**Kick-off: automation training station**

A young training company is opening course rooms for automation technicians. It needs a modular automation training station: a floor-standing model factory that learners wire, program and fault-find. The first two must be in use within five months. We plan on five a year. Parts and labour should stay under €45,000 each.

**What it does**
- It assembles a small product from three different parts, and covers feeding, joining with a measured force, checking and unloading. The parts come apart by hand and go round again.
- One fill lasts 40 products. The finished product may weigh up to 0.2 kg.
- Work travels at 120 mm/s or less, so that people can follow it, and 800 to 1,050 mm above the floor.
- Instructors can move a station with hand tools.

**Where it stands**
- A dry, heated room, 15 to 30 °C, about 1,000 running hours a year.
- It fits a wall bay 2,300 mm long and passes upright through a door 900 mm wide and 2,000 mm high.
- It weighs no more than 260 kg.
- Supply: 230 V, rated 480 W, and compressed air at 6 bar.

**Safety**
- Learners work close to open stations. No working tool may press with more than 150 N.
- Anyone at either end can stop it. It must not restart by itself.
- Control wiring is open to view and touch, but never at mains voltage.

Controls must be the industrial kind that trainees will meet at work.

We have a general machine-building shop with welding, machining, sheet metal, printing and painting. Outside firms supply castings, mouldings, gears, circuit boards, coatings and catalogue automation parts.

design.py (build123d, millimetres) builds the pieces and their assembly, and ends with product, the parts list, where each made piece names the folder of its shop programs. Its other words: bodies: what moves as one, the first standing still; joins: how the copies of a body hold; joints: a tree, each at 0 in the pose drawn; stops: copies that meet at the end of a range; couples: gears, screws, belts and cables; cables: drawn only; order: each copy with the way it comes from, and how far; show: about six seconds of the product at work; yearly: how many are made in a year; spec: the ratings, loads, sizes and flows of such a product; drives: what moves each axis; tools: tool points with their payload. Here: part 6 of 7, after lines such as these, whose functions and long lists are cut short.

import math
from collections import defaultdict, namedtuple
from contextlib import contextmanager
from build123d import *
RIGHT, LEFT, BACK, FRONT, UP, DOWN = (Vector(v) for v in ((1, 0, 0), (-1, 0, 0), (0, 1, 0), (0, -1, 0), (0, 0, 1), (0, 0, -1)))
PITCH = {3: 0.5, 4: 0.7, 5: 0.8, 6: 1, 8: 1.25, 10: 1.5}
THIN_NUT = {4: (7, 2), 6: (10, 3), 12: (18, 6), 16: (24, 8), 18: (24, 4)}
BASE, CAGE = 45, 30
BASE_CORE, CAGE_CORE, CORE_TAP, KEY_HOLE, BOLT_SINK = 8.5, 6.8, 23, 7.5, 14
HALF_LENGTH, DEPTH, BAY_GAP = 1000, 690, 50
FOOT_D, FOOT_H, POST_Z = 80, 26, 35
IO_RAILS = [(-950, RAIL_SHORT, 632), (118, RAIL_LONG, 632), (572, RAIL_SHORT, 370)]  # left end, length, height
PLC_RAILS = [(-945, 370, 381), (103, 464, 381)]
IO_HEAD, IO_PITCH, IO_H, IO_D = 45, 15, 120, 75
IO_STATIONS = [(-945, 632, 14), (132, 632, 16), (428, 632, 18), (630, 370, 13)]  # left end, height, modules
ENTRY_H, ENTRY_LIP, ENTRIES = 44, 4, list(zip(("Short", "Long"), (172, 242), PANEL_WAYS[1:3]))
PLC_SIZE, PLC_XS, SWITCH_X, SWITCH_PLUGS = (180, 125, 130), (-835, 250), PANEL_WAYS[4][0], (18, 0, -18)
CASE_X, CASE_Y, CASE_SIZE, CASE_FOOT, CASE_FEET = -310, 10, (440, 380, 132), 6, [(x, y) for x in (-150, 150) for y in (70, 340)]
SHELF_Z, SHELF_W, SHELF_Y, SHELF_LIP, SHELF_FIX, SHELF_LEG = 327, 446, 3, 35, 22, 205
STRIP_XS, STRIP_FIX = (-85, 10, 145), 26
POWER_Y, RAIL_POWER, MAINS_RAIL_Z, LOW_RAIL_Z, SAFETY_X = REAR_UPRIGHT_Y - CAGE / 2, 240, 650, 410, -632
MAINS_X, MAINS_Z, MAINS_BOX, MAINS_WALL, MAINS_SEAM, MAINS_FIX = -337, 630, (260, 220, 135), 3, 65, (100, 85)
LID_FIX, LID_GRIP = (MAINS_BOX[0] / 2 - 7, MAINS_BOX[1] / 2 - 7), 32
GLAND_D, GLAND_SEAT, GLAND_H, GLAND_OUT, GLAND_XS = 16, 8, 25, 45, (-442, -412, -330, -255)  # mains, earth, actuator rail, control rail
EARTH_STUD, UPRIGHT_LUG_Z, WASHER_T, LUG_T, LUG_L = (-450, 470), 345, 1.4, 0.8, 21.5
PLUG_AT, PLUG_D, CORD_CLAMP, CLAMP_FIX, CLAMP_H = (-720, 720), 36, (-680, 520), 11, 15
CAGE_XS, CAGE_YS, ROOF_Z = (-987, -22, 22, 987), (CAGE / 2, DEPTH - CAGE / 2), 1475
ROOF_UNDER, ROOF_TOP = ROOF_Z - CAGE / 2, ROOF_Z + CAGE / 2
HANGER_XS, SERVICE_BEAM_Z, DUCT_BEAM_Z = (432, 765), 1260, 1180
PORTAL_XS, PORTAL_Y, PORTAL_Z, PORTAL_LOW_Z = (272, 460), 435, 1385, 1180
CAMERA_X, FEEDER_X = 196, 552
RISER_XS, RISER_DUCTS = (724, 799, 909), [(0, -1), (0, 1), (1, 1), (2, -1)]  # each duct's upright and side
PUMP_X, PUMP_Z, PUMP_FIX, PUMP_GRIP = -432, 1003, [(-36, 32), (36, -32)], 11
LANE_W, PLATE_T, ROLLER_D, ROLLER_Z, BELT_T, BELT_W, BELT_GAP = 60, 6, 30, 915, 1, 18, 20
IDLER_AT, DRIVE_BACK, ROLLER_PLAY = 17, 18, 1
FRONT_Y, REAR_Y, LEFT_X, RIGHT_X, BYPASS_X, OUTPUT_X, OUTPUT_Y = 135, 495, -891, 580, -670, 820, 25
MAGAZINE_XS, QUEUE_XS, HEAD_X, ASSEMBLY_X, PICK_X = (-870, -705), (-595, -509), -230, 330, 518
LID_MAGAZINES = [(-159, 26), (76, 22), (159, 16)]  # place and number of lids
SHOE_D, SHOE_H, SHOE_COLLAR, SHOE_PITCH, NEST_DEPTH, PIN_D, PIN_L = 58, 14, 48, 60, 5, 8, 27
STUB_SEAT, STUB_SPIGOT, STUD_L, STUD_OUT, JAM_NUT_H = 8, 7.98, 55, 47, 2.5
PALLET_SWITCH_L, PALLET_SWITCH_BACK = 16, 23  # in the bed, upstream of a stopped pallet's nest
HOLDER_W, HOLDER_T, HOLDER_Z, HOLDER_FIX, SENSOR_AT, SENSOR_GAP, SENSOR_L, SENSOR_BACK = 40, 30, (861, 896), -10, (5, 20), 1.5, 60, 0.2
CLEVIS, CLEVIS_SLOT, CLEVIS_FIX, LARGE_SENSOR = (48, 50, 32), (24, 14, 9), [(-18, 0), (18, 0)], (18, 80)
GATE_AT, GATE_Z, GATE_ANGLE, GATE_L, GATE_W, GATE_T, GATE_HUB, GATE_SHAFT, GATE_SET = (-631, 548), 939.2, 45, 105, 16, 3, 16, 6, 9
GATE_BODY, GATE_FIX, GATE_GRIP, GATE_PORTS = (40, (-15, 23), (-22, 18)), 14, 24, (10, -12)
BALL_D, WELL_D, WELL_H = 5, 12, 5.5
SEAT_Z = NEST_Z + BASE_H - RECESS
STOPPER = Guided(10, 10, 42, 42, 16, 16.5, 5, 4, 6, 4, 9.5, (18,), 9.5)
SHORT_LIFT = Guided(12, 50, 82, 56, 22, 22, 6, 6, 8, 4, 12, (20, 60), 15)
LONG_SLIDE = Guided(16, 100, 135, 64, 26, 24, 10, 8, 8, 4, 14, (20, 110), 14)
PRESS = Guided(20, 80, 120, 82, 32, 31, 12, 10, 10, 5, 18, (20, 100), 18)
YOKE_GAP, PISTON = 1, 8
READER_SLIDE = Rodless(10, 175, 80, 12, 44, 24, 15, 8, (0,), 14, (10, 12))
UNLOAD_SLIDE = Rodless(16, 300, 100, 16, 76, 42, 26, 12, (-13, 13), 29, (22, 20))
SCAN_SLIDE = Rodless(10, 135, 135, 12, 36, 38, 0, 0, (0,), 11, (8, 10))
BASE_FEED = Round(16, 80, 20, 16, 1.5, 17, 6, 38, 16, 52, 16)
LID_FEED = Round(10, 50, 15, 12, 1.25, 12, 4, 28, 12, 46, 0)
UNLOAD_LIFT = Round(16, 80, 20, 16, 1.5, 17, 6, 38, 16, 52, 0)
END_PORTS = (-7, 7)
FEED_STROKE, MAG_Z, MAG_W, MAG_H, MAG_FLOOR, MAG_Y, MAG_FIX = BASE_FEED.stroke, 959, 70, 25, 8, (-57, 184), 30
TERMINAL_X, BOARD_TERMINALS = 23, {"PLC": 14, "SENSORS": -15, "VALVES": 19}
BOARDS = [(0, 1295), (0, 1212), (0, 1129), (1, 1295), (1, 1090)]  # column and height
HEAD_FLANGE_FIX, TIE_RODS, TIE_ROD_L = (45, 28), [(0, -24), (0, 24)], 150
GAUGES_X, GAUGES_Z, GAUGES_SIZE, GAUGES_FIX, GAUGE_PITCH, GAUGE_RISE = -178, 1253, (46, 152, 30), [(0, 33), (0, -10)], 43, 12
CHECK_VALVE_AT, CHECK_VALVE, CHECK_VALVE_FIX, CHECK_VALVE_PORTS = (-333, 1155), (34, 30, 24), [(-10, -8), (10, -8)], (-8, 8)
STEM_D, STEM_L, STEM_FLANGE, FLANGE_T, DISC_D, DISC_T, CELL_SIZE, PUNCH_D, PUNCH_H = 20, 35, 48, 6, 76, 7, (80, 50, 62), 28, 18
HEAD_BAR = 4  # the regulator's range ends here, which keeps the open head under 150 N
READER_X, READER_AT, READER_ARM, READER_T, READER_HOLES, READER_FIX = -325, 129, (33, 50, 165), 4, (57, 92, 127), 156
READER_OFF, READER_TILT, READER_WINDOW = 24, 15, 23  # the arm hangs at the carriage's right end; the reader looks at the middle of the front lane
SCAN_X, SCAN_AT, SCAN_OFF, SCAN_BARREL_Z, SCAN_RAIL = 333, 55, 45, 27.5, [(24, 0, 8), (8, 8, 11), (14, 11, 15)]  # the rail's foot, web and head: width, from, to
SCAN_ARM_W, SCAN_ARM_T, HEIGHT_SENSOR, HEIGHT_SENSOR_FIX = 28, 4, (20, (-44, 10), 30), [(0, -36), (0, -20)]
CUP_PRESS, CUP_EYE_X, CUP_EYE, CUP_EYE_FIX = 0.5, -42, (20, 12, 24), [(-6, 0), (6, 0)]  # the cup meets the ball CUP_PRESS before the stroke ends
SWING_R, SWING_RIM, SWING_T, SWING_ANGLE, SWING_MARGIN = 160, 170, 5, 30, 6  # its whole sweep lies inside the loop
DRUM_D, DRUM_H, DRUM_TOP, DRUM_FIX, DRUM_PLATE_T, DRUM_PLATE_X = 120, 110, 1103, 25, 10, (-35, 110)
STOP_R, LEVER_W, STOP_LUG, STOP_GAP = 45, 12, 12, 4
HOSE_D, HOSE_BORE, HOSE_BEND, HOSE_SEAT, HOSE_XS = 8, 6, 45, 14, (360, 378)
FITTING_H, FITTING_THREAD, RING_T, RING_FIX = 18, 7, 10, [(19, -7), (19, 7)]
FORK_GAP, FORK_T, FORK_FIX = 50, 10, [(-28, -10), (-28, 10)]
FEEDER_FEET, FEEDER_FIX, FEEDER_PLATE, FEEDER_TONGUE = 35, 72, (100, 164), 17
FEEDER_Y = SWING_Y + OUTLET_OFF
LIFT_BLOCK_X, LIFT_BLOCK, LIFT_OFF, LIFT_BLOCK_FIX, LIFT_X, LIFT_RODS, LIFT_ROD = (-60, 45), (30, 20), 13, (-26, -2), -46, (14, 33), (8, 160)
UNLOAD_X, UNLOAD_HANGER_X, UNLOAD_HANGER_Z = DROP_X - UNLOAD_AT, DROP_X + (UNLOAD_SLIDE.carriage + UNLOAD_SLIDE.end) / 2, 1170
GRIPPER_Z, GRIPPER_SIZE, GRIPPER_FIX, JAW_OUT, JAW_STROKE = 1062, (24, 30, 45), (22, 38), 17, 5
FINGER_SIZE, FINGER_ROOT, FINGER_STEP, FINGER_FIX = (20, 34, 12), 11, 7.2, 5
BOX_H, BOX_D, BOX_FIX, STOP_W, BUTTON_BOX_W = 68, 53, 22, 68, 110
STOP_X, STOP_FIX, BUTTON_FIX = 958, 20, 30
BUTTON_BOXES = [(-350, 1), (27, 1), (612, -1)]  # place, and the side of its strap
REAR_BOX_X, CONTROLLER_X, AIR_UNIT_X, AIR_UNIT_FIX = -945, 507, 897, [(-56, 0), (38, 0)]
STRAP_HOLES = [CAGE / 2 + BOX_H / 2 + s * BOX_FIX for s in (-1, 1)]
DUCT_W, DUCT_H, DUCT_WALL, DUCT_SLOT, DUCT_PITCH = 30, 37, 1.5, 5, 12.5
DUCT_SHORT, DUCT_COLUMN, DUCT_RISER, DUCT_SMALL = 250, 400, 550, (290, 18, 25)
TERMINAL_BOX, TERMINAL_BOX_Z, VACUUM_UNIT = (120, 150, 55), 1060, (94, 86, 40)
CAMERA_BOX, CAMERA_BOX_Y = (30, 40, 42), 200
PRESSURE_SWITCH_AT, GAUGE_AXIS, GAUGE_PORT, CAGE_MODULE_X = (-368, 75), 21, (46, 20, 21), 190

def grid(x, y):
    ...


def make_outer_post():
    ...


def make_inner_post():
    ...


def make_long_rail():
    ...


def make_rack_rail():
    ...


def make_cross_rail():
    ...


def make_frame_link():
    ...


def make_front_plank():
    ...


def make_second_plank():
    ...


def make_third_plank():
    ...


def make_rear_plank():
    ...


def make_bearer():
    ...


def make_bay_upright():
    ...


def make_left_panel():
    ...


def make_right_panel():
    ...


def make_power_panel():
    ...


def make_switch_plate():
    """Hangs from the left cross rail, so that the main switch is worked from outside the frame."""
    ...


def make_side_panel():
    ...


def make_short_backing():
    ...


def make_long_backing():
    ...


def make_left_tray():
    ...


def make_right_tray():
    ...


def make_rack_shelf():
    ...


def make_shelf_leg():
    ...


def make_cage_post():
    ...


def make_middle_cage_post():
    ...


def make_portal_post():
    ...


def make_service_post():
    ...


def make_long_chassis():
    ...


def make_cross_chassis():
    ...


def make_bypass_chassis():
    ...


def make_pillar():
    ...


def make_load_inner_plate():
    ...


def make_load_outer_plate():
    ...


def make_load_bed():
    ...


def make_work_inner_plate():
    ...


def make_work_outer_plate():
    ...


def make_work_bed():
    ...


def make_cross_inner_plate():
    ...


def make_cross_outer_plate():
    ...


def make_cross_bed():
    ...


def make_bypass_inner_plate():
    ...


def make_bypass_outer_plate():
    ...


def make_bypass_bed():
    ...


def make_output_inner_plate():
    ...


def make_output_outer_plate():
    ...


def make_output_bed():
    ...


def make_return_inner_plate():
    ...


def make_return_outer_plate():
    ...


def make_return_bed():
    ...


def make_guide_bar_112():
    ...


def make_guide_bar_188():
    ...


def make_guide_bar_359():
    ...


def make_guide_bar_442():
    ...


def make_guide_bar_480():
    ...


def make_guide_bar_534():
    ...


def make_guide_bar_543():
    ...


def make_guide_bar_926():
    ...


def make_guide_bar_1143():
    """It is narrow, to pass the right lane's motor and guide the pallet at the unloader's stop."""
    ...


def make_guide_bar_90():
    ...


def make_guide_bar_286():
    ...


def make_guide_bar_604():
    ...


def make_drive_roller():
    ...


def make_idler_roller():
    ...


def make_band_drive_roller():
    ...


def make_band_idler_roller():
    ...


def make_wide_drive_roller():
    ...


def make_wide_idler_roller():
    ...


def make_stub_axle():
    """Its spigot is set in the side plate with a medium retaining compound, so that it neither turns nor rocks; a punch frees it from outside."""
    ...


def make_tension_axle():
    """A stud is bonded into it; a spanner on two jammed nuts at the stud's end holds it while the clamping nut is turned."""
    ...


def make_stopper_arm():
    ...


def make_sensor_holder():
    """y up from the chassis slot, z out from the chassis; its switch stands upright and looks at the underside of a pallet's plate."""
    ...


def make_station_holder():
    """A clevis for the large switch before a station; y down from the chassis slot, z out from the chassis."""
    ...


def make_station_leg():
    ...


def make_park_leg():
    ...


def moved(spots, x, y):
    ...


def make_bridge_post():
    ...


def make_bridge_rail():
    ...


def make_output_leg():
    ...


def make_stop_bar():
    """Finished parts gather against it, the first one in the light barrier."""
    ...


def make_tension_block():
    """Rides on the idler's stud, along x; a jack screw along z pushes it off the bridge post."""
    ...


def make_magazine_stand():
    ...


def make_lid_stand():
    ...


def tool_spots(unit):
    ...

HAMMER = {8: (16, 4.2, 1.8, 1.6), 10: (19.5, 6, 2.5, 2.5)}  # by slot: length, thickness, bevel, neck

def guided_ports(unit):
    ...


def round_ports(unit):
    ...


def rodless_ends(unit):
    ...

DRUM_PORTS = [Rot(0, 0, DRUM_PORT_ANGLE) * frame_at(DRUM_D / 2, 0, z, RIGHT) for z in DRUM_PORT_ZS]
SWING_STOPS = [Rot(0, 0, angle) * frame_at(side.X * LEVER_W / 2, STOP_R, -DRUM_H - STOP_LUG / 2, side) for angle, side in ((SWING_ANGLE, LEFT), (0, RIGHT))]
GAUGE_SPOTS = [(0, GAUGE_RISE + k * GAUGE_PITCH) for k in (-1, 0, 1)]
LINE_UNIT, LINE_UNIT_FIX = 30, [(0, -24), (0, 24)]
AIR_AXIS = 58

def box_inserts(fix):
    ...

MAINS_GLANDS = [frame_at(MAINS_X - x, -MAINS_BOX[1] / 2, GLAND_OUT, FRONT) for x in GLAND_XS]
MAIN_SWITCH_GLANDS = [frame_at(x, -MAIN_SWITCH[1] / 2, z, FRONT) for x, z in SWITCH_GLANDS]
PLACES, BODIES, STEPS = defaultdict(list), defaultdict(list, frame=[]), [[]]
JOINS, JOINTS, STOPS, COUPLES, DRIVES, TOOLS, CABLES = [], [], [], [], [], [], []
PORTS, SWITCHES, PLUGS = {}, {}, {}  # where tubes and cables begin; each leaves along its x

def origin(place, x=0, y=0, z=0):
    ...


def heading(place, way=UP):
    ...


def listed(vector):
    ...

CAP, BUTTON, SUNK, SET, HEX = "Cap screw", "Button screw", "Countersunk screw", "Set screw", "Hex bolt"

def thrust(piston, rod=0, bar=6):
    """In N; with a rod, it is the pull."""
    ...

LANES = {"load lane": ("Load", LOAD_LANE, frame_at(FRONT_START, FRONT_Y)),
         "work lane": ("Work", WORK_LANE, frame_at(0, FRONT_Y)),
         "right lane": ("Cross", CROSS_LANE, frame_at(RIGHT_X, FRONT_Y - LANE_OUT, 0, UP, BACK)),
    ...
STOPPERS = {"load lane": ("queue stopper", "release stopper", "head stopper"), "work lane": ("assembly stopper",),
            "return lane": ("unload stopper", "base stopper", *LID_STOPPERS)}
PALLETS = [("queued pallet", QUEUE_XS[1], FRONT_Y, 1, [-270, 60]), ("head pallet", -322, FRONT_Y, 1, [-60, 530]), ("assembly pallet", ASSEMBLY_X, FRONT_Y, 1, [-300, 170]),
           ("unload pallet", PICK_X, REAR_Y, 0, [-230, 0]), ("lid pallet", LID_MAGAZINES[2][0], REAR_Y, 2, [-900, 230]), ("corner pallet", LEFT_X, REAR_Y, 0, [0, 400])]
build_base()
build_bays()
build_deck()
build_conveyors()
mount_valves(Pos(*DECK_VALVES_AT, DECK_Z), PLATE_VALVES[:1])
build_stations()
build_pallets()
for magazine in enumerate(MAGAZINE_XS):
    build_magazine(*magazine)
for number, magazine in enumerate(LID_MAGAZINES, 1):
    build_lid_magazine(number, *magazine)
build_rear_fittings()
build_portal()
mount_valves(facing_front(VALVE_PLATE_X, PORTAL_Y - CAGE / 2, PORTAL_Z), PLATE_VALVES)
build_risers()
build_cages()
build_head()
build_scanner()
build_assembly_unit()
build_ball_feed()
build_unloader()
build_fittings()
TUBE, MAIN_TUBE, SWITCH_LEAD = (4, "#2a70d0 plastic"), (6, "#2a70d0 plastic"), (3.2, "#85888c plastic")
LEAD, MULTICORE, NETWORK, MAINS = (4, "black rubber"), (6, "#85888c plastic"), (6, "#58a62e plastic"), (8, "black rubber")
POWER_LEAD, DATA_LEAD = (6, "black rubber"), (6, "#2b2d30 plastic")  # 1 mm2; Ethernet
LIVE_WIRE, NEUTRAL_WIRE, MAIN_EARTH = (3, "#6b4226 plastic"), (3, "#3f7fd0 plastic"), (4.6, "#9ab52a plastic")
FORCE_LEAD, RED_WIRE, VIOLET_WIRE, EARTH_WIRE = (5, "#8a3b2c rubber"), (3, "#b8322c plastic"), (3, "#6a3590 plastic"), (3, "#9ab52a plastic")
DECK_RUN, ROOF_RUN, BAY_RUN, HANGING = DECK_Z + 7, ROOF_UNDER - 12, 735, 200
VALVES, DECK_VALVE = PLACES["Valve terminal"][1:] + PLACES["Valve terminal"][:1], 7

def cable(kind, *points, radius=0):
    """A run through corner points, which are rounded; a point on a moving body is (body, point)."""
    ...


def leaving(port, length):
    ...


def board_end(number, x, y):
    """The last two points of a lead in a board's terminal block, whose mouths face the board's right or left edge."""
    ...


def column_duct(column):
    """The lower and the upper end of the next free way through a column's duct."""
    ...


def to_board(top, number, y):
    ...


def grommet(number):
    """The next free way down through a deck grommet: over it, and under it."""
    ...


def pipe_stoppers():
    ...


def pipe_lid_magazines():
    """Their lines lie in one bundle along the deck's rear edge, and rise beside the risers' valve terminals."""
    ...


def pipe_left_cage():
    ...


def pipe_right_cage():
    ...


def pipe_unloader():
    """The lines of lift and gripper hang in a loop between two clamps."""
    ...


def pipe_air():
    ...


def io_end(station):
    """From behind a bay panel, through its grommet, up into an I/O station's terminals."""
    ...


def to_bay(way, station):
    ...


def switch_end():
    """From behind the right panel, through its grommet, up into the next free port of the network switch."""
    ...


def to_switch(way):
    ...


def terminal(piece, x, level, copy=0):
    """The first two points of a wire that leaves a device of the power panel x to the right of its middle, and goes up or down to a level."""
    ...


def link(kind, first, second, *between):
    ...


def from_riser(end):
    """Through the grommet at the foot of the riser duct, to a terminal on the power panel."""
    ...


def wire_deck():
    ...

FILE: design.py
def wire_cages():
    for number, (column, z) in enumerate(BOARDS):
        if z < BOARDS[0][1]:  # the remaining cores run on from the board above
            cable((5, MULTICORE[1]), *board_end(number - 1, 26, BOARD_TERMINALS["PLC"] - 7)[::-1], *board_end(number, 26, BOARD_TERMINALS["PLC"]))
            continue
        (low, top), way = column_duct(column), grommet(2)
        cable(MULTICORE, *to_board(top, number, BOARD_TERMINALS["PLC"])[::-1], low, (low.X, 570, low.Z), (low.X, 570, 900), (way[0].X, way[0].Y, 880), *to_bay(way, 0)[1:])
    for board, valve in ((0, 0), (3, 1), (4, 2)):
        place, end = VALVES[valve], board_end(board, -26, BOARD_TERMINALS["VALVES"])
        cable((5, MULTICORE[1]), origin(place, -29, -14, 14), origin(place, -50, -14, 14), *end)
    switch = Vector(PUMP_X - VACUUM_UNIT[0] / 2 - 40, 580, PUMP_Z + 20)
    cable((5, MULTICORE[1]), *board_end(2, -26, BOARD_TERMINALS["VALVES"])[::-1], (-920, 470, 1085), (-800, 470, 1075), (-720, 480, 1030), (-620, 480, 1020), switch + LEFT * 50, switch, radius=HANGING)
    cable(SWITCH_LEAD, *board_end(0, 26, BOARD_TERMINALS["SENSORS"])[::-1], (-790, 470, 1085), (-720, 480, 1040), (-620, 480, 1030), switch + Vector(-50, 0, 10), switch + UP * 10, radius=HANGING)
    box_z, gland = ROOF_TOP + BOX_H / 2, CAGE + 10
    cable(LEAD, (BUTTON_BOXES[0][0], gland, box_z), (BUTTON_BOXES[0][0], 70, box_z), (-440, 70, ROOF_Z), (-790, 70, ROOF_Z), (-790, 503, ROOF_Z), (-790, 503, 1197), board_end(1, 26, -15)[1])
    cable(LEAD, (REAR_BOX_X, DEPTH - gland, box_z), (REAR_BOX_X, 490, box_z), (-900, 490, ROOF_Z), (-782, 490, ROOF_Z), (-782, 503, 1191), board_end(1, 26, -21)[1])
    cable(LEAD, (REAR_BOX_X + 4, DEPTH - gland, box_z), (REAR_BOX_X + 4, 600, box_z), (-940, 560, ROOF_RUN), (-940, 503, 1400), (-940, 503, 1231), board_end(1, -26, BOARD_TERMINALS["VALVES"])[1])
    hub = Vector(CAMERA_X, CAMERA_BOX_Y, ROOF_TOP)
    cable(LEAD, (BUTTON_BOXES[1][0], gland, box_z), (BUTTON_BOXES[1][0], 80, box_z), (80, 150, 1500), (130, 200, 1590), hub + UP * 100, hub + UP * CAMERA_BOX[2], radius=HANGING)
    cable(LEAD, (BUTTON_BOXES[2][0], gland, box_z), (BUTTON_BOXES[2][0], 80, box_z), (580, 200, ROOF_TOP + 4), hub + Vector(60, 0, 4), hub + Vector(15, 0, 12))
    cable(LEAD, (CAMERA_X, FRONT_Y + 25, 1397), (CAMERA_X, 190, 1397), (250, 190, 1410), hub + Vector(54, -10, 24), hub + Vector(15, -10, 24), radius=HANGING)
    box = Vector(PORTAL_XS[0], 395, TERMINAL_BOX_Z + TERMINAL_BOX[1] / 2)
    cable(MULTICORE, hub + Vector(0, 20, 24), hub + Vector(0, 60, 24), (225, 320, 1500), (225, 395, ROOF_Z), box + LEFT * 47)
    cable(LEAD, (CAGE_MODULE_X + 52, 43, SERVICE_BEAM_Z), (280, 43, SERVICE_BEAM_Z), (280, 100, SERVICE_BEAM_Z), (240, 395, 1245), box + LEFT * 32)
    for k, valve in enumerate(VALVES[3:5]):
        plug = origin(valve, -29, -14, 14)
        cable((5, MULTICORE[1]), plug, (255 + 35 * k, plug.Y, plug.Z), (255 + 35 * k, plug.Y, box.Z))
    for k, station in enumerate((1, 2)):
        way = grommet(4)
        cable(MULTICORE, (235 + 15 * k, 400, box.Z - TERMINAL_BOX[1]), (235 + 15 * k, 400, 900), way[0] + UP * 30, *to_bay(way, station)[1:])
    for valve in VALVES[5:DECK_VALVE]:
        plug, way = origin(valve, -29, -14, 14), grommet(3)
        cable((5, MULTICORE[1]), plug, plug + LEFT * 18, (plug.X - 18, 618, 865), *to_bay(way, 3))
    cable(LEAD, *[(FEEDER_X - 26, y, z) for y, z in ((FEEDER_Y - 62, 1530), (275, 1530), (230, ROOF_Z), (70, ROOF_Z), (70, 1420), (CAGE, 1420))])
    start = leaving(PLUGS["hose full"], 14)
    cable(SWITCH_LEAD, *start, start[1][1] + FRONT * 45, (527, 200, ROOF_RUN), (527, 70, ROOF_RUN), (527, CAGE, ROOF_RUN))
    cable(DATA_LEAD, (CAMERA_X - 9, FRONT_Y + 25, 1397), (CAMERA_X - 9, 230, 1397), (252, PORTAL_Y, 1340), (252, PORTAL_Y, 846), (252, 480, 846), (310, 480, 846), *to_switch(grommet(4)))
    right, riser = HANGER_XS[1] - CAGE / 2 - DUCT_H / 2, RISER_XS[2] - CAGE / 2 - DUCT_H / 2
    low = DUCT_BEAM_Z + 33
    cable(LEAD, (484, 15, 1356), (484, 15, 1320), (484, 62, 1290), (484, 62, low), (484, 15, low), (659, 15, low), (659, 62, low), (right, 62, 1247), (right, 15, 1247), (right, 15, 1422),
          (right, 60, 1422), (right, 100, ROOF_Z), (riser - 25, 580, ROOF_Z), (riser - 25, 610, ROOF_RUN), (riser, 635, ROOF_RUN), (riser, 675, ROOF_RUN), (riser, 675, 850), *from_riser(terminal("Switched terminal row", 20, 310)))
    cable(LEAD, (AIR_UNIT_X - 37, 662, 1515), (AIR_UNIT_X - 37, 635, 1515), (840, 635, 1505), (840, 635, ROOF_RUN), (riser + 8, 635, ROOF_RUN), (riser + 8, 675, ROOF_RUN), (riser + 8, 675, 850),
          *from_riser(terminal("Switched terminal row", 28, 320)))
    cable(MULTICORE, (STOP_X, gland, box_z), (STOP_X, 80, box_z), (STOP_X - 5, 130, ROOF_Z), (STOP_X - 5, 560, ROOF_Z), (STOP_X - 5, 622, ROOF_RUN + 4), (riser - 9, 622, ROOF_RUN + 4),
          (riser - 9, 675, ROOF_RUN + 4), (riser - 9, 675, 850), *from_riser(terminal("Safety relay", 19, 486)))
    reset = BUTTON_BOXES[0][0] + 4
    for kind, x, pole, start in ((MULTICORE, 5 - STOP_X, -19, [(-STOP_X, gland, box_z), (-STOP_X, 80, box_z)]), (LEAD, 12 - STOP_X, -4, [(reset, gland, box_z), (reset, 85, box_z), (-440, 130, ROOF_Z)])):
        way, end = grommet(2), terminal("Safety relay", pole, 500)
        cable(kind, *start, (x, 130, ROOF_Z), (x, 450, ROOF_RUN), (x, 655, ROOF_RUN), (x, 655, DECK_RUN + 5), (way[0].X, 655, way[0].Z + 8), *way, *end[::-1])


def wire_power():
    def gland(number, level):
        """Down through a gland of the mains box."""
        return [(GLAND_XS[number], POWER_Y + GLAND_OUT, z) for z in (MAINS_Z - MAINS_BOX[1] / 2 + 20, level)]

    def to_station(kind, start, station):
        end = io_end(station)
        cable(kind, *start, start[1] + FRONT * 110, (end[0][0], 305, start[1].Z), *end)

    inlet, outlet = ([origin(PLACES["Main switch"][0] * seat, z=z) for z in (-GLAND_SEAT - 4, 120)] for seat in MAIN_SWITCH_GLANDS)
    plug, grip = Vector(*PLUG_AT, PLUG_D / 2), Vector(CORD_CLAMP[0], POWER_Y + CLAMP_H / 2, CORD_CLAMP[1])
    cable(MAINS, plug, plug + LEFT * 170, plug + Vector(-170, 0, 260), (-930, 560, 330), *inlet[::-1])
    link(MAINS, outlet, terminal("Mains terminals", -6, 590), grip + LEFT * 120, grip + RIGHT * 60, (-540, POWER_Y + GLAND_OUT, 460), *gland(0, 460)[::-1])
    for k, kind in enumerate((LIVE_WIRE, NEUTRAL_WIRE)):
        link(kind, terminal("Mains terminals", 6 * k - 12, 710 + 4 * k), terminal("Residual current device", 18 * k - 9, 710 + 4 * k))
        link(kind, terminal("Residual current device", 18 * k - 9, 590 - 4 * k), terminal("Circuit breaker", 9 * k - 4.5, 590 - 4 * k))
        for copy in (0, 1):
            link(kind, terminal("Circuit breaker", 9 * k - 4.5, 725 + 4 * k), terminal("Power supply", 16 * k - 24, 725 + 4 * k, copy))
    for copy in (0, 1):
        link(EARTH_WIRE, terminal("Mains terminals", 6 * copy, 733), terminal("Power supply", 8, 733, copy))
    link(MAIN_EARTH, terminal("Mains terminals", 12, 580), terminal("Earth terminals", 0, 455), *gland(1, 485))
    for lug, pole in zip(PLACES["Ring terminal"], (10, -10, 0)):
        start = [origin(lug, x, 0, 2) for x in (LUG_L, LUG_L + 8)]
        link(EARTH_WIRE, start, terminal("Earth terminals", pole, start[0].Z))

    link(POWER_LEAD, terminal("Power supply", 0, 574, 1), terminal("Terminal row", 4, 455), *gland(3, 485))
    link(LEAD, terminal("Terminal row", -36, 322), terminal("Safety relay", -11, 322), (-400, 629, 322))
    link(POWER_LEAD, terminal("Power supply", 0, 574), terminal("Contactor", 6, 476), *gland(2, 470), (-390, 616, 474), (-590, 616, 476))
    link(POWER_LEAD, terminal("Contactor", 6, 345), terminal("Contactor", 6, 345, 1))
    link(POWER_LEAD, terminal("Contactor", 6, 474, 1), terminal("Switched terminal row", -20, 468), (-400, 604, 468))
    for copy in (0, 1):  # coil and mirror contact
        link(MULTICORE, terminal("Safety relay", 19 - 8 * copy, 335 - 7 * copy), terminal("Contactor", -17, 335 - 7 * copy, copy))
    to_station(LEAD, terminal("Safety relay", -19, 270), 0)
    for station in (0, 1):
        to_station(POWER_LEAD, terminal("Terminal row", 8 * station - 20, 262), station)
    for station in range(len(IO_STATIONS)):
        to_station(POWER_LEAD, terminal("Switched terminal row", 8 * station - 36, 270), station)
    back = CASE_Y + CASE_SIZE[1]
    cable(POWER_LEAD, *terminal("Switched terminal row", 36, 350), (-240, 592, 350), (-62, 592, 350), (-62, 450, 390), (-130, 450, 390), (-130, back, 390))
    cable(NETWORK, (-160, back, 420), (-160, 470, 420), (-50, 470, 420), (-50, 470, 280), *switch_end())


def wire_bays():
    for first, last in (((395, 160, 572), (445, 160, 572)), ((700, 160, 572), (650, 160, 430))):
        cable(LEAD, first, (first[0], 160, 540), (last[0], 160, last[2] + math.copysign(32, 540 - last[2])), last)
    under_plc, under_io = PLC_RAILS[0][2] - PLC_SIZE[1] / 2, IO_H / 2

    def rj45(station, port):
        left, z, _ = IO_STATIONS[station]
        return Vector(left + 13 + 18 * port, 91, z)

    def hanging(kind, first, *between, last, drop=60):
        cable(kind, first, Vector(first) + DOWN * drop, *between, Vector(last) + DOWN * drop, last, radius=HANGING)

    switch = [Vector(SWITCH_X + x, 56, PLC_RAILS[1][2] - 36) for x in (-16, -9, 9, 16)]
    hanging(NETWORK, rj45(0, 0), (-945, 70, 290), (-900, 80, 230), (-760, 90, 215), last=(-775, 90, under_plc))
    hanging(NETWORK, rj45(0, 1), (-942, 85, 480), (-945, 85, 255), (-800, 70, 195), (-560, 75, 215), (-60, 75, 250), (70, 75, 250), (180, 70, 195), (400, 65, 210), last=switch[0])
    hanging(NETWORK, (-890, 100, under_plc), (-780, 85, 200), (-560, 90, 225), (-60, 90, 230), (70, 90, 230), (160, 60, 192), (560, 60, 205), (650, 85, 270), last=rj45(3, 1))
    hanging(NETWORK, rj45(1, 0), (200, 60, 480), (400, 60, 480), last=rj45(2, 0))
    hanging(NETWORK, rj45(1, 1), (210, 75, 475), (380, 75, 465), (385, 60, 270), last=switch[1])
    hanging(NETWORK, rj45(2, 1), (550, 85, 430), (570, 80, 320), (700, 80, 250), (800, 100, 240), last=(830, 150, 310))
    hanging(NETWORK, switch[3], (540, 70, 255), last=rj45(3, 0))
    hanging(NETWORK, switch[2], (500, 75, 215), (320, 90, 205), last=(315, 90, under_plc))
    hanging(LEAD, (260, 80, under_plc), (360, 85, 215), (560, 90, 225), last=(665, 150, 310))
    hanging(LEAD, (-840, 80, under_plc), last=(-755, 130, under_plc), drop=40)
    hanging(LEAD, (-925, 150, 572), (-945, 150, 470), (-945, 150, 280), last=(-900, 150, under_plc), drop=40)
    hanging(LEAD, (440, 130, under_plc), (560, 120, 250), last=(650, 150, 310), drop=50)
    for left, z, modules in IO_STATIONS:
        for k, kind in enumerate((RED_WIRE, VIOLET_WIRE, RED_WIRE, RED_WIRE)):
            x = left + IO_HEAD + IO_PITCH * (2.5 + (modules - 7) * (k // 2) + k % 2)
            cable(kind, (x, 133, z - 45), (x, 107, z - 45), (x, 120, z - 105), (x + 30, 145, z - 105), (x + 30, 145, z - under_io), radius=HANGING)
    face, z = SHELF_Y - 16, SHELF_Z - SHELF_FIX
    left, middle, right = (CASE_X + x for x in STRIP_XS)
    for k in range(3):
        for kind, a, b in ((VIOLET_WIRE, left + 15 - 6 * k, middle - 15 + 6 * k), (VIOLET_WIRE, middle + 15 - 6 * k, right - 15 + 6 * k), (RED_WIRE, left - 3 - 6 * k, right + 3 + 6 * k)):
            sag = (225 if kind is RED_WIRE else 255) - 8 * k
            cable(kind, (a, face, z), (a, face - 22, z), (a, -8, sag), (b, -8, sag), (b, face - 22, z), (b, face, z), radius=30)
    link(MULTICORE, [(right, face + 6, z - 8), (right, face + 6, 250)], terminal("Terminal row", 28, 250))
    cable(LEAD, (left, face + 6, z - 8), (left, face + 6, 280), (left, 430, 280), (-550, 430, 280), (-550, 430, 380), (-490, 430, 380), (-490, CASE_Y + CASE_SIZE[1], 380))


pipe_stoppers()
pipe_lid_magazines()
pipe_left_cage()
pipe_right_cage()
pipe_unloader()
pipe_air()
wire_deck()
wire_cages()
wire_power()
wire_bays()


# Parts list

PIECES = {}
EXTRUDED, MACHINED, BENT, STEEL, ACETAL = "aluminium 6063-T6", "aluminium 6061-T6", "aluminium 5052-H32", "mild steel S235", "acetal (POM)"
BLACK, DARK, PALE, GREY = "black plastic", "#33363a plastic", "#c9cbce plastic", "#8d9096 plastic"


def made(material, finish, *names, **more):
    for name in names:
        PIECES[name] = {"folder": name.lower().replace(" ", "_"), "material": material, "finish": finish, **more}


def thread(male, d, start, way, length, pitch=None):
    return {"male": male, "d": d, "pitch": pitch or PITCH[d], "from": listed(start), "to": listed(Vector(start) + way * length)}


def tapped(d, spots, z, way, length):
    return [thread(False, d, (x, y, z), way, length) for x, y in spots]


def bought(title, *parts):
    """The parts of one bought unit, each (name, material, finish, grams, threads)."""
    for name, material, finish, grams, *threads in parts:
        PIECES[name] = {"bought": title, "material": material, "finish": finish, "grams": grams, **({"threads": threads} if threads else {})}


made(EXTRUDED, "aluminium", "Outer post", "Inner post", "Long rail", "Rack rail", "Cross rail", "Frame link", "Front plank", "Second plank", "Third plank", "Rear plank",
     "Bay upright", "Shelf leg", "Cage post", "Middle cage post", "Front left rail", "Rear left rail", "Front right rail", "Rear right rail", "Roof beam", "End beam",
     "Head beam", "Camera beam", "Unloader beam", "Tie beam", "Reader hanger", "Reader beam", "Service beam", "Inner hanger", "Outer hanger", "Duct beam", "Unloader hanger",
     "Portal post", "Portal rail", "Lid stand", "Station leg", "Park leg", "Station rail", "Service post", "Long chassis", "Cross chassis", "Bypass chassis", "Bridge post", "Bridge rail", "Output leg",
     "Magazine stand", "Magazine column", "Head column", "Head tube", "Lid sleeve", "Bearer", "Corbel", "Ledge", "Eye block", "Lift block",
     *[f"Guide bar {length}" for length in (112, 442, 480, 534, 543, 926)])
made(EXTRUDED, "black anodised", *[f"Guide bar {length}" for length in (90, 188, 286, 359, 604, 1143)])
made(MACHINED, "aluminium", "Pillar", "Guard spacer", "Drive roller", "Idler roller", "Band drive roller", "Band idler roller", "Wide drive roller", "Wide idler roller",
     "Box strap", "Magazine bed", "Magazine cover", "Corner magazine cover", "Nose plate", "Lid bed", "Lid cover", "Lid nose plate", "Lid collar", "Gate",
     "Pallet shoe", "Pallet plate", "Check plate", "Assembly plate", "Park plate", "Head plate", "Head flange", "Head foot", "Scan arm", "Slide bracket", "Lift adapter",
     "Eye bracket", "Suction stem", "Stop cover", "Swing hub", "Swing plate", "Nest bar", "Ball nozzle", "Feeder plate", "Valve plate", "Valve adapter", "Quill", "Finger", "Switch plate",
     "Sensor holder", "Regulator foot", "Fixed line bracket", "Moving line bracket")
LANE_KINDS = {kind: lane for kind, lane, _ in LANES.values()}
made(MACHINED, "black anodised", "Tension block", "Drum plate", "Stopper arm", "Station holder", "Sensor lug", "Unloader plate", *[f"{kind} {side} plate" for kind in LANE_KINDS for side in ("inner", "outer")])
made(EXTRUDED, "black anodised", *[f"{kind} bed" for kind, lane in LANE_KINDS.items() if lane.width == LANE_W])  # they grow with their side plates
made(ACETAL, "white plastic", "Shuttle", "Lid shuttle", "Output bed")
made("acrylic", "white plastic", "Code disc")
made(ACETAL, BLACK, "Tool disc")
made(ACETAL, "#2f6b3a plastic", "Board frame")
made(ACETAL, BLACK, "Workpiece base")
made(ACETAL, "#c0281e plastic", "Workpiece lid")
made("acrylic", "clear", "Magazine tube", "Lid tube", "Stop bar")
made(MACHINED, "#b4b6be paint", "Left panel", "Right panel")
made(STEEL, "#d3d0c6 paint", "Rack shelf")
made(MACHINED, "#2c3340 paint", "Power panel")
made(BENT, "#d3d0c6 paint", "Left tray", "Right tray")
made(MACHINED, "#d3d0c6 paint", "Service panel", "Head guard")
made(BENT, "black paint", "Side panel", "Short backing", "Long backing")
made("structural steel S355", "black paint", "Reader arm")
made(BENT, "#e0b71c paint", "Warning plate")
made("stainless steel 303", "stainless steel", "Stub axle", "Tension axle")
made("tool steel O1", "blackened steel", "Punch")
made("brass C360", "brass", "Tool stem")
made("FR4", "green", "Interface board")

for piece in PLACES:
    kind, _, size = piece.rpartition(" ")
    if kind in (CAP, BUTTON, SUNK, SET, HEX):
        PIECES[piece] = {"bought": {CAP: "ISO4762", BUTTON: "ISO7380", SUNK: "ISO10642", SET: "ISO4026", HEX: "ISO4017"}[kind] + " " + size}
    elif kind.startswith("Hammer nut"):
        slot = int(kind.split()[-1])
        _, thick, _, neck = HAMMER[slot]
        bought(f"hammer nut with leaf spring for profile {CAGE if slot == 8 else BASE}, slot {slot}, {size}, steel",
               (piece, "mild steel", "zinc steel", 3.6 if slot == 8 else 8, thread(False, int(size[1:]), (0, 0, neck), DOWN, thick + neck)))

for piece, title in (("Nut M4", "ISO4032 M4"), ("Nut M6", "ISO4032 M6"), ("Thin nut M6", "ISO4035 M6"), ("Thin nut M8", "ISO4035 M8x1"),
                     ("Thin nut M10", "ISO4035 M10"), ("Thin nut M16", "ISO4035 M16x1.5"), ("Stop pin", f"ISO2338 {PIN_D}x{PIN_L}"),
                     ("Bearing inner ring", "BEARING 608"), ("Bearing outer ring", "BEARING 608"), ("Nut M5", "ISO4032 M5"), ("Thin nut M5", "ISO4035 M5"),
                     ("Thin bearing inner ring", "BEARING 6802"), ("Thin bearing outer ring", "BEARING 6802"), ("Cable gland", "GLAND M16"), ("Stud", f"ROD M5x{STUD_L}"),
                     ("Thin nut M4", "ISO4035 M4"), ("Thin nut M12", "ISO4035 M12x1.25"), ("Nut M8", "ISO4032 M8"), ("Tie rod", f"ROD M8x{TIE_ROD_L}"), ("Ball", f"BALL {BALL_D}")):
    PIECES[piece] = {"bought": title}
PIECES["Cap screw M8x40"]["finish"] = "zinc steel"

bought("levelling foot M10 x 28, base 80, 350 kg", ("Levelling foot", "pa6", BLACK, 70), ("Foot stem", "steel", "zinc steel", 35, thread(True, 10, (0, 0, FOOT_H), UP, 28)))
bought("corner cube connector for profile 30, die-cast", ("Corner cube", "aluminium", "black paint", 40))
bought("serrated contact washer 6.4 x 18 for earthing", ("Lock washer", "steel", "zinc steel", 2.3))
bought("crimp ring terminal M6, 2.5 mm2", ("Ring terminal", "copper", "tin", 1.5))
bought("clamp strip for ten tubes or leads of 3 to 4 mm", ("Line clamp", "pa6", BLACK, 10))
bought("cord grip for 8 mm cable", ("Cord grip", "pa6", BLACK, 6))
bought("end cap for profile 30", ("End cap", "pa6", BLACK, 3))
bought("end cap for profile 22.5 x 180", ("Plank cap", "pa6", PALE, 12))
bought("cover cap for a corner cube", ("Cube cap", "pa6", BLACK, 0.8))
for size, length, _ in ENTRIES:
    bought(f"rubber cable entry grommet for a {length} x {ENTRY_H} cut-out", (f"{size} cable entry", "rubber", "black rubber", round(0.2 * length)))
bought("rubber grommet for a 25 mm hole", ("Panel grommet", "rubber", "black rubber", 2))
bought("air distributor, one inlet and eight outlets", ("Air distributor", "aluminium", "aluminium", 160))
bought("rubber grommet for a 32 mm hole", ("Grommet", "rubber", "white rubber", 5))
bought("mains plug CEE 7/7, 230 V 16 A, on a three-core cord", ("Mains plug", "pvc", BLACK, 55))
for kind, lane in LANE_KINDS.items():
    make, stretch = ("elastic polyurethane", 1.04) if lane.width == LANE_W else ("endless polyester-ply", 1.003)
    width, colour = lane.band or BELT_W, "#4f6a66" if lane.band else "#26372f"
    length = round((2 * (lane.length - DRIVE_BACK - IDLER_AT) + math.pi * (ROLLER_D + BELT_T)) / stretch)
    bought(f"{make} conveyor belt {width} x {BELT_T}, {length} long", (f"{kind} belt", "rubber", f"{colour} rubber", round(length * width * 0.0012)))
for piece, length, colour in (("Short duct", DUCT_SHORT, "#7d828c"), ("Column duct", DUCT_COLUMN, "#7d828c"), ("Riser duct", DUCT_RISER, "#4a505c")):
    bought(f"slotted wiring duct {DUCT_W} x {DUCT_H} with lid and slot clips, {length} long", (piece, "pvc", f"{colour} plastic", round(0.25 * length)))
bought("self-adhesive slotted wiring duct 18 x 25 with lid", ("Small duct", "pvc", BLACK, 45))

bought("conveyor worm gear motor with leads, 24 V 0.6 A, 60 rpm, 1 N m", ("Gear motor", "zinc alloy", "zinc alloy", 390), ("Gear motor shaft", "steel", "steel", 19))
for piece, unit, finish, grams in (("Stopper cylinder", STOPPER, "black anodised", (55, 25)), ("Station stopper", STOPPER, "black anodised", (55, 25)), ("Lift cylinder", SHORT_LIFT, "aluminium", (230, 80)),
                                   ("Long cylinder", LONG_SLIDE, "aluminium", (470, 250)), ("Press cylinder", PRESS, "aluminium", (680, 350))):
    in_end = tapped(5, [(x, 0) for x in END_PORTS if piece == "Station stopper"], -unit.length, UP, 5)
    ports = in_end or [thread(False, 5, (0, -unit.thick / 2, z), BACK, 5) for z in guided_ports(unit)]
    bought(f"twin-rod guided air cylinder {unit.bore} x {unit.stroke}, {'end' if in_end else 'side'} ports, bronze bushes, magnetic piston, {thrust(unit.bore)} N at 6 bar",
           (piece, "aluminium", finish, grams[0], *ports), (piece + " yoke", "stainless steel", "stainless steel", grams[1], *tapped(unit.screw, tool_spots(unit), YOKE_GAP, UP, unit.yoke)))
for piece, unit, shift, grams, *rail in (("Reader slide", READER_SLIDE, READER_OFF, (320, 160)), ("Unloading slide", UNLOAD_SLIDE, 0, (1050, 650)),
                                         ("Scan slide", SCAN_SLIDE, SCAN_OFF, (160, 300), ("Scan slide rail", "aluminium", "black anodised", 200))):
    ports = tapped(5, [(x, unit.port) for x in rodless_ends(unit)], unit.height - 4, DOWN, 5)
    bought(f"guided rodless air cylinder {unit.bore} x {unit.stroke} with shock absorbers and two end switches, {thrust(unit.bore)} N at 6 bar", (piece, "stainless steel", "steel", grams[0], *ports),
           (piece + " carriage", "aluminium", "aluminium", grams[1], *tapped(5, moved(grid(*unit.holes), shift, 0), unit.height, DOWN, 9)), *rail)
for piece, unit, grams in (("Feed cylinder", BASE_FEED, (85, 40)), ("Lid cylinder", LID_FEED, (38, 13)), ("Upright cylinder", UNLOAD_LIFT, (85, 40))):
    ports = [thread(False, 5, (0, unit.cap / 2, z), FRONT, 5) for z in round_ports(unit)]
    bought(f"round air cylinder {unit.bore} x {unit.stroke} with {'rear eye, ' if unit.tail else ''}two end switches, magnetic piston, {thrust(unit.bore)} N at 6 bar",
           (piece, "stainless steel 304 and aluminium", "aluminium", grams[0], thread(True, unit.nose, (0, 0, 0), UP, unit.nose_l, unit.pitch), *ports),
           (piece + " rod", "stainless steel", "chrome", grams[1], thread(True, unit.rod, (0, 0, unit.out - unit.thread), UP, unit.thread)))
bought("long linear ball bush LM8L, 8 x 15 x 45", ("Ball bush", "steel", "steel", 31))
bought(f"hardened and ground shaft 8 h6 x {LIFT_ROD[1]}, one end tapped M4", ("Guide rod", "steel", "chrome", 62, *tapped(4, [(0, 0)], 0, UP, 10)))
bought(f"pneumatic vane rotary actuator with stops at 0 and {GATE_ANGLE} degrees, 0.5 N m at 6 bar",
       ("Gate drive", "aluminium", "black anodised", 140, *[thread(False, 5, (0, GATE_BODY[1][0], z), BACK, 5) for z in GATE_PORTS]), ("Gate drive shaft", "steel", "steel", 16))
bought("pneumatic vane rotary actuator with two end switches and a stop lever, adjustable to 90 degrees, 10 N m at 6 bar",
       ("Swing drive", "aluminium", "black paint", 1700, *tapped(5, grid(DRUM_FIX, DRUM_FIX), 0, DOWN, 12), *[thread(False, 5, origin(port), -heading(port), 6) for port in DRUM_PORTS],
        *[thread(False, 5, origin(stop, z=STOP_GAP), heading(stop), STOP_LUG) for stop in SWING_STOPS]),
       ("Swing drive shaft", "steel", "steel", 250))
bought("parallel gripper with built-in air cylinder and a jaw switch that tells an empty grip, 5 mm and 30 N a jaw at 6 bar",
       ("Gripper", "aluminium", "aluminium", 100, *[thread(False, 4, (0, GRIPPER_SIZE[1] / 2, z), FRONT, 8) for z in GRIPPER_FIX], *[thread(False, 5, (-GRIPPER_SIZE[0] / 2, -5, z), RIGHT, 5) for z in GRIPPER_FIX]),
       ("Gripper jaw", "steel", "steel", 18, *[thread(False, 3, (s * FINGER_FIX, JAW_OUT, -1 - FINGER_ROOT / 2), FRONT, 8) for s in (-1, 1)]))
bought("one-way flow control elbow M5 for 4 mm tube", ("Flow control", "brass", "#2a62c4 plastic", 6, thread(True, 5, (0, 0, 0), DOWN, 4)))
bought("push-in elbow M5 for 4 mm tube, with filter", ("Vacuum elbow", "brass", "#2a62c4 plastic", 6, thread(True, 5, (0, 0, 0), DOWN, 4)))
bought("push-in elbow M5 for 4 mm tube", ("Push-in elbow", "brass", "#2a62c4 plastic", 6, thread(True, 5, (0, 0, 0), DOWN, 4)))
bought("vacuum cup 4, M5, NBR", ("Suction cup", "brass", "black rubber", 4, thread(True, 5, (0, 0, 0), DOWN, 5)))
bought("valve terminal, four 5/2 solenoid valves 24 V 1 W, eight switch inputs", ("Valve terminal", "aluminium", "#6f7c92 plastic", 320))
# Only the head's lifting side has a check valve: with the air dumped it stays up, or if it is down it no longer presses
bought("pilot check valve M5 with bleed button",
       ("Check valve", "brass", "brass", 170, *[thread(False, 5, (x, CHECK_VALVE[1] / 2, CHECK_VALVE[2] / 2 + 0.7 * x), FRONT, 5) for x in CHECK_VALVE_PORTS]))
bought(f"pressure regulator block, 0.5 to {HEAD_BAR} bar",
       ("Regulator block", "aluminium", "black paint", 420, *tapped(5, GAUGE_SPOTS, GAUGES_SIZE[2], DOWN, 8), thread(False, 6, (0, -GAUGES_SIZE[1] / 2, GAUGES_SIZE[2] / 2), BACK, 12)))
bought("pressure gauge 28, M5, 1 MPa", ("Gauge", "brass", "white plastic", 20, thread(True, 5, (0, 0, 0), DOWN, 6)))
bought("push-to-lock setting knob 24 with M6 spindle", ("Regulator knob", "pa6", "#c0281e plastic", 14, thread(True, 6, (0, 0, 0), DOWN, 10)))
bought("air service unit G1/4: shut-off valve, filter, regulator and 3/2 dump valve 24 V with soft start, two outlets", ("Air service unit", "aluminium", "white paint", 300, thread(False, 5, (0, -20, AIR_AXIS), BACK, 8)),
       ("Dump valve", "pa6", BLACK, 50), ("Air elbow", "pa6", BLACK, 10), ("Shut-off valve", "aluminium", "#a9aeaa paint", 110))
bought("pressure regulator G1/8 with two outlets and a gauge port", ("Line regulator", "aluminium", "#2c3340 paint", 90, *tapped(5, [(0, 0)], 4 + LINE_UNIT, DOWN, 8)))
bought("water trap G1/8 with drain", ("Water trap", "aluminium", "black paint", 70), ("Water trap bowl", "pc", "#1f6fb5 plastic", 15))
bought("vacuum ejector unit with valve, filter, silencer and vacuum switch, 24 V 2 W", ("Vacuum unit", "abs", "white plastic", 270), ("Vacuum filter", "abs", "#565b63 plastic", 35),
       ("Vacuum switch", "abs", "#6f8aa0 plastic", 35), ("Vacuum silencer", "pe", "#ead9c4 plastic", 10))
bought("pressure switch with gauge, 0 to 10 bar, 24 V", ("Pressure switch", "aluminium", "steel", 110, thread(False, 6, (-34, GAUGE_PORT[1], GAUGE_AXIS), RIGHT, 12)),
       ("Pressure dial", "abs", "white plastic", 1), ("Pressure knob", "pa6", GREY, 15, thread(True, 6, (0, 0, 0), DOWN, 10)))
bought("linear potentiometer, 100 mm, rod with M4 end", ("Stroke sensor", "aluminium", "aluminium", 90), ("Stroke sensor rod", "stainless steel", "chrome", 13, thread(True, 4, (0, -20, PRESS.thick / 2), BACK, 14)))
bought("self-adhesive LED warning lamp 24 V 0.5 W, smoked lens", ("Warning lamp", "pc", BLACK, 5))
bought("sensor junction box 24 V, four ways", ("Junction box", "pa6", BLACK, 80))
bought("laser height sensor 24 V 1 W, 200 to 300 mm", ("Height sensor", "aluminium", "aluminium", 60, *tapped(4, HEIGHT_SENSOR_FIX, 0, DOWN, 8)))
bought("diffuse light sensor M8 x 1, 150 mm, 24 V PNP", ("Station eye", "brass", "nickel", 10, thread(True, 8, (0, 0, 0), UP, 30, 1)))
bought("miniature laser light sensor, 150 mm, 24 V PNP", ("Cup eye", "aluminium", "aluminium", 12, *tapped(3, CUP_EYE_FIX, 0, UP, 8)))
bought("inductive ring switch for 8 mm hose, 24 V PNP, three-core lead", ("Ring switch", "pa6", BLACK, 15))
bought("magnetic cylinder switch 24 V PNP, with groove clip", ("Cylinder switch", "pa6", BLACK, 2))
bought("inductive proximity switch M8 x 1, 3 mm on all metals, 24 V PNP", ("Proximity switch", "brass", "nickel", 18, thread(True, 8, (0, 0, 0), UP, SENSOR_L, 1)))
bought("flush inductive proximity switch M18 x 1, 8 mm on all metals, 24 V PNP", ("Station switch", "brass", "nickel", 60, thread(True, LARGE_SENSOR[0], (0, 0, 0), UP, LARGE_SENSOR[1], 1)))
bought("lock nut M18 x 1 for a proximity switch", ("Thin nut M18", "brass", "nickel", 8, thread(False, LARGE_SENSOR[0], (0, 0, 0), UP, THIN_NUT[18][1], 1)))
bought("short flush inductive proximity switch M8 x 1, 2 mm on all metals, 24 V PNP, three-core lead", ("Pallet switch", "brass", "nickel", 5, thread(True, 8, (0, 0, 0), UP, PALLET_SWITCH_L, 1)))
bought(f"fork light barrier {FORK_GAP}, 24 V PNP, three-core lead", ("Fork barrier", "zinc alloy", "black paint", 55))
bought("through-beam light barrier M5 x 0.5, 500 mm, sender or receiver, 24 V", ("Light barrier", "brass", "nickel", 4, thread(True, 5, (0, 0, 0), UP, 30, 0.5)))
bought("force sensor 500 N with two M8 studs", ("Force sensor", "aluminium", "aluminium", 600, thread(True, 8, (0, 0, 0), UP, DISC_T + 13), thread(True, 8, (0, 0, -CELL_SIZE[2]), DOWN, 8)))
bought("strain gauge amplifier 24 V, 0 to 10 V, with M8 stud", ("Force amplifier", "abs", BLACK, 80, thread(True, 8, (0, 0, 0), UP, 14)))
# The threads in bought plastic housings are their brass inserts
bought("code reader 24 V 3 W with Ethernet", ("Code reader", "abs", BLACK, 45, *tapped(4, [(-9, 0), (9, 0)], 0, UP, 8)))
bought("inspection camera 24 V 4 W with Ethernet, on its stem", ("Camera stem", "aluminium", "aluminium", 50, *tapped(8, [(0, 0)], 0, DOWN, CORE_TAP)), ("Camera", "aluminium", DARK, 120))
bought("camera connection box", ("Camera box", "abs", PALE, 50))
bought("terminal box with 40 terminals", ("Terminal box", "abs", "#565b63 plastic", 600))
bought("field I/O module 24 V, five M12 sockets", ("Field module", "pa6", "#565b63 plastic", 110), ("Module socket", "brass", "nickel", 4))
bought("vibratory bowl feeder 145 with a spiral track for 5 mm balls, 24 V 25 W", ("Feeder drive", "steel", "#4f8a45 paint", 3400, *tapped(5, grid(FEEDER_FEET, FEEDER_FEET), 0, UP, 10)),
       ("Feeder bowl", "pa6", "#1f6fb5 plastic", 400))
bought("lift-off dust hood for a bowl of 145", ("Feeder hood", "pc", "#d8d6cc plastic", 80))
bought(f"polyurethane hose {HOSE_D} x {HOSE_BORE}, 800 long", ("Ball hose", "polyurethane", "#7b8078 plastic", 21))
PIECES["Ball hose"]["flexible"] = True
bought("straight push-in fitting M10 x 1 for 8 mm hose, full bore", ("Hose fitting", "brass", "nickel", 14, thread(True, 10, (0, 0, 0), DOWN, FITTING_THREAD, 1)))
bought("feeder controller 24 V 2 A with a level input", ("Feeder controller", "abs", BLACK, 420, *tapped(4, [(0, CAGE / 2 - y) for y in STRAP_HOLES], 0, UP, 7.5)),
       ("Controller face", "abs", "white plastic", 6), ("Controller lamp", "pc", "#a01822 plastic", 1), ("Controller knob", "abs", GREY, 6))
bought("emergency stop box with rear inserts, 2 NC", ("Stop box", "abs", PALE, 71, *tapped(4, box_inserts(STOP_FIX), 0, UP, 7.5)),
       ("Stop box lid", "abs", "yellow plastic", 40), ("Stop button", "pa6", "red plastic", 28))
bought("control station with two 22 mm push buttons, 24 V", ("Button box", "abs", PALE, 110, *tapped(4, box_inserts(BUTTON_FIX), 0, UP, 7.5)),
       ("Button box lid", "abs", PALE, 60), ("Push button", "pa6", "#1b2233 plastic", 20))

for size, (_, length, _), (_, plc_length, _) in zip(("Short", "Long"), IO_RAILS, PLC_RAILS):
    bought(f"top-hat rail EN 60715 35 x 7.5, {length} long", (f"{size} device rail", "steel", "zinc steel", round(0.33 * length)))
    bought(f"PLC mounting rail 122, {plc_length} long", (f"{size} PLC rail", "aluminium", "aluminium", round(1.2 * plc_length)))
for _, _, modules in IO_STATIONS:
    bought(f"Profinet I/O station 24 V with {modules} modules and a separate load supply for its outputs", (f"IO station {modules}", "pc", DARK, 150 + 75 * modules), (f"IO modules {modules}", "pc", "#9fd0cc plastic", 2 * modules))
bought("PLC 24 V 20 W with Profinet", ("PLC", "pc", DARK, 1300), ("PLC flap", "pc", "#9fd0cc plastic", 1))
bought("industrial Ethernet switch 24 V 4 W, eight ports", ("Network switch", "pc", DARK, 700))
bought("19-inch 3U motor controller, eight channels 24 V 3 A with current limit, Profinet, separate logic supply", ("Rack case", "steel", "black paint", 8500, *tapped(5, CASE_FEET, 0, UP, 10)),
       ("Rack keypad", "abs", GREY, 90), ("Rack main switch", "abs", GREY, 20), ("Rack button", "abs", PALE, 5))
bought("terminal strip, six poles, 10 A", ("Terminal strip", "pa6", "#b9a58c plastic", 20))
bought(f"top-hat rail EN 60715 35 x 7.5, {RAIL_POWER} long", ("Power rail", "steel", "zinc steel", round(0.33 * RAIL_POWER)))
bought("enclosed lockable main switch 230 V 16 A, two poles and an earth terminal, IP65",
       ("Main switch", "pc", "yellow plastic", 230, *[thread(False, GLAND_D, origin(gland), -heading(gland), GLAND_SEAT + 4, 1.5) for gland in MAIN_SWITCH_GLANDS]),
       ("Main switch handle", "pa6", "red plastic", 14))
bought("insulating enclosure 260 x 220 x 135 with four M16 entries", ("Mains box", "PC-ABS V0", DARK, 520, *tapped(4, grid(*LID_FIX), MAINS_SEAM, DOWN, 12),
                                                                      *[thread(False, GLAND_D, origin(gland), -heading(gland), GLAND_SEAT, 1.5) for gland in MAINS_GLANDS]))
bought("vented lid for the enclosure 260 x 220, IP30", ("Mains box lid", "PC-ABS V0", DARK, 420))
for piece, title, finish, grams in (("Mains terminals", "terminal block 230 V: live, neutral and three earth terminals", GREY, 70),
                                    ("Residual current device", "residual current device 230 V 25 A 30 mA", PALE, 200),
                                    ("Circuit breaker", "circuit breaker 230 V C6, live and neutral", PALE, 110), ("Power supply", "power supply 230 V to 24 V 10 A", GREY, 900),
                                    ("Earth terminals", "earth terminal block, three terminals that grip their rail", "#9ab52a plastic", 70),
                                    ("Safety relay", "two-channel safety relay 24 V with monitored reset, feedback loop and signal contact", "yellow plastic", 250),
                                    ("Contactor", "contactor 24 V, 20 A, with mirror contact", DARK, 300),
                                    ("Terminal row", "row of ten two-tier terminals with four fuses", GREY, 190),
                                    ("Switched terminal row", "row of ten two-tier terminals with seven fuses", GREY, 200)):
    bought(title, (piece, "pa6", finish, grams))



def stoppers(height):
    return {name: height for names in STOPPERS.values() for name in names}


def lanes_run(distance, names=LANES):
    """The output belt runs backward, to bring parts to the front."""
    turn = round(math.degrees(2 * distance / (ROLLER_D + BELT_T)))
    return {name: -turn if name == "output belt" else turn for name in names}


# Punch and cup meet the work before their strokes end
HEAD_DOWN, CUP_DOWN = TOOLS[0]["at"][2] - SEAT_Z, SHORT_LIFT.stroke - CUP_PRESS


def lifts(down):
    return {"head": HEAD_DOWN * down, "assembly lift": CUP_DOWN * down}


def feeds(out):
    return {"base feed 1": FEED_STROKE * out, "base feed 2": FEED_STROKE * out, **{f"lid feed {k + 1}": LID_FEED.stroke * out for k in range(len(LID_MAGAZINES))}}


TO_HEAD, ONWARD, JAW_GRIP = HEAD_X - PALLETS[1][1], 60, 4.5
SHOW = [({**stoppers(STOPPER.stroke), "assembly slide": -LONG_SLIDE.stroke, "reader slide": -READER_AT, "scan slide": SCAN_SLIDE.stroke - SCAN_AT}, 1),
        ({**lanes_run(TO_HEAD, ["load lane"]), "head pallet": TO_HEAD, "assembly lift": CUP_DOWN, "unloading slide": UNLOAD_X - PICK_X}, 2.6),
        ({"assembly lift": 0, "reader slide": -READER_AT / 2}, 0.5),
        ({**feeds(1), "assembly slide": 0, "unloading lift": UNLOAD_LIFT.stroke, "scan slide": -SCAN_AT}, 1),
        ({**lifts(1), "ball swing": SWING_ANGLE, "rear jaw": JAW_GRIP, "front jaw": JAW_GRIP}, 1),
        ({**lifts(0), **stoppers(0), **feeds(0), "unloading lift": 0, "finished part": UNLOAD_LIFT.stroke, "gate": GATE_ANGLE}, 1),
        ({**lanes_run(ONWARD), **lanes_run(TO_HEAD + ONWARD, ["load lane"]), "queued pallet": ONWARD, "head pallet": TO_HEAD + ONWARD, "assembly pallet": ONWARD, "lid pallet": -ONWARD,
          "ball swing": 0, "reader slide": 0, "scan slide": 0}, 0.9)]


def copies(piece, shape):
    return [place * shape for place in PLACES[piece]]


if __name__ == "__main__":
    assembly = Compound(children=[
        *copies("Outer post", make_outer_post()),  # Outer post
        *copies("Inner post", make_inner_post()),  # Inner post
        *copies("Cross rail", make_cross_rail()),  # Cross rail
        *copies("Long rail", make_long_rail()),  # Long rail
        *copies("Rack rail", make_rack_rail()),  # Rack rail
        *copies("Shelf leg", make_shelf_leg()),  # Shelf leg
        *copies("Frame link", make_frame_link()),  # Frame link
        *copies("Bearer", make_bearer()),  # Bearer
        *copies("Side panel", make_side_panel()),  # Side panel
        *copies("Bay upright", make_bay_upright()),  # Bay upright
        *copies("Left panel", make_left_panel()),  # Left panel
        *copies("Left tray", make_left_tray()),  # Left tray
        *copies("Right panel", make_right_panel()),  # Right panel
        *copies("Right tray", make_right_tray()),  # Right tray
        *copies("Short backing", make_short_backing()),  # Short backing
        *copies("Long backing", make_long_backing()),  # Long backing
        *copies("Rack shelf", make_rack_shelf()),  # Rack shelf
        *copies("Power panel", make_power_panel()),  # Power panel
        *copies("Switch plate", make_switch_plate()),  # Switch plate
        *copies("Front plank", make_front_plank()),  # Front plank
        *copies("Middle cage post", make_middle_cage_post()),  # Middle cage post
        *copies("Bridge post", make_bridge_post()),  # Bridge post
        *copies("Cage post", make_cage_post()),  # Cage post
        *copies("Second plank", make_second_plank()),  # Second plank
        *copies("Third plank", make_third_plank()),  # Third plank
        *copies("Portal post", make_portal_post()),  # Portal post
        *copies("Output leg", make_output_leg()),  # Output leg
        *copies("Rear plank", make_rear_plank()),  # Rear plank
        *copies("Lid stand", make_lid_stand()),  # Lid stand
        *copies("Station leg", make_station_leg()),  # Station leg
        *copies("Park leg", make_park_leg()),  # Park leg
        *copies("Service post", make_service_post()),  # Service post
        *copies("Magazine stand", make_magazine_stand()),  # Magazine stand
        *copies("Pillar", make_pillar()),  # Pillar
        *copies("Long chassis", make_long_chassis()),  # Long chassis
        *copies("Cross chassis", make_cross_chassis()),  # Cross chassis
        *copies("Bypass chassis", make_bypass_chassis()),  # Bypass chassis
        *copies("Stopper arm", make_stopper_arm()),  # Stopper arm
        *copies("Load inner plate", make_load_inner_plate()),  # Load inner plate
        *copies("Drive roller", make_drive_roller()),  # Drive roller
        *copies("Stub axle", make_stub_axle()),  # Stub axle
        *copies("Idler roller", make_idler_roller()),  # Idler roller
        *copies("Band drive roller", make_band_drive_roller()),  # Band drive roller
        *copies("Band idler roller", make_band_idler_roller()),  # Band idler roller
        *copies("Load bed", make_load_bed()),  # Load bed
        *copies("Load outer plate", make_load_outer_plate()),  # Load outer plate
        *copies("Work inner plate", make_work_inner_plate()),  # Work inner plate
        *copies("Work bed", make_work_bed()),  # Work bed
        *copies("Work outer plate", make_work_outer_plate()),  # Work outer plate
        *copies("Cross inner plate", make_cross_inner_plate()),  # Cross inner plate
        *copies("Cross bed", make_cross_bed()),  # Cross bed
        *copies("Cross outer plate", make_cross_outer_plate()),  # Cross outer plate
        *copies("Return inner plate", make_return_inner_plate()),  # Return inner plate
        *copies("Return bed", make_return_bed()),  # Return bed
        *copies("Return outer plate", make_return_outer_plate()),  # Return outer plate
        *copies("Bypass inner plate", make_bypass_inner_plate()),  # Bypass inner plate
        *copies("Bypass bed", make_bypass_bed()),  # Bypass bed
        *copies("Bypass outer plate", make_bypass_outer_plate()),  # Bypass outer plate
        *copies("Output inner plate", make_output_inner_plate()),  # Output inner plate
        *copies("Wide drive roller", make_wide_drive_roller()),  # Wide drive roller
        *copies("Wide idler roller", make_wide_idler_roller()),  # Wide idler roller
        *copies("Output bed", make_output_bed()),  # Output bed
        *copies("Output outer plate", make_output_outer_plate()),  # Output outer plate
        *copies("Tension block", make_tension_block()),  # Tension block
        *copies("Tension axle", make_tension_axle()),  # Tension axle
        *copies("Guide bar 112", make_guide_bar_112()),  # Guide bar 112
        *copies("Guide bar 534", make_guide_bar_534()),  # Guide bar 534
        *copies("Guide bar 926", make_guide_bar_926()),  # Guide bar 926
        *copies("Guide bar 480", make_guide_bar_480()),  # Guide bar 480
        *copies("Guide bar 543", make_guide_bar_543()),  # Guide bar 543
        *copies("Guide bar 188", make_guide_bar_188()),  # Guide bar 188
        *copies("Guide bar 359", make_guide_bar_359()),  # Guide bar 359
        *copies("Guide bar 1143", make_guide_bar_1143()),  # Guide bar 1143
        *copies("Guide bar 90", make_guide_bar_90()),  # Guide bar 90
        *copies("Guide bar 604", make_guide_bar_604()),  # Guide bar 604
        *copies("Guide bar 286", make_guide_bar_286()),  # Guide bar 286
        *copies("Guide bar 442", make_guide_bar_442()),  # Guide bar 442
        *copies("Sensor holder", make_sensor_holder()),  # Sensor holder
        *copies("Station holder", make_station_holder()),  # Station holder
        *copies("Bridge rail", make_bridge_rail()),  # Bridge rail
        *copies("Stop bar", make_stop_bar()),  # Stop bar
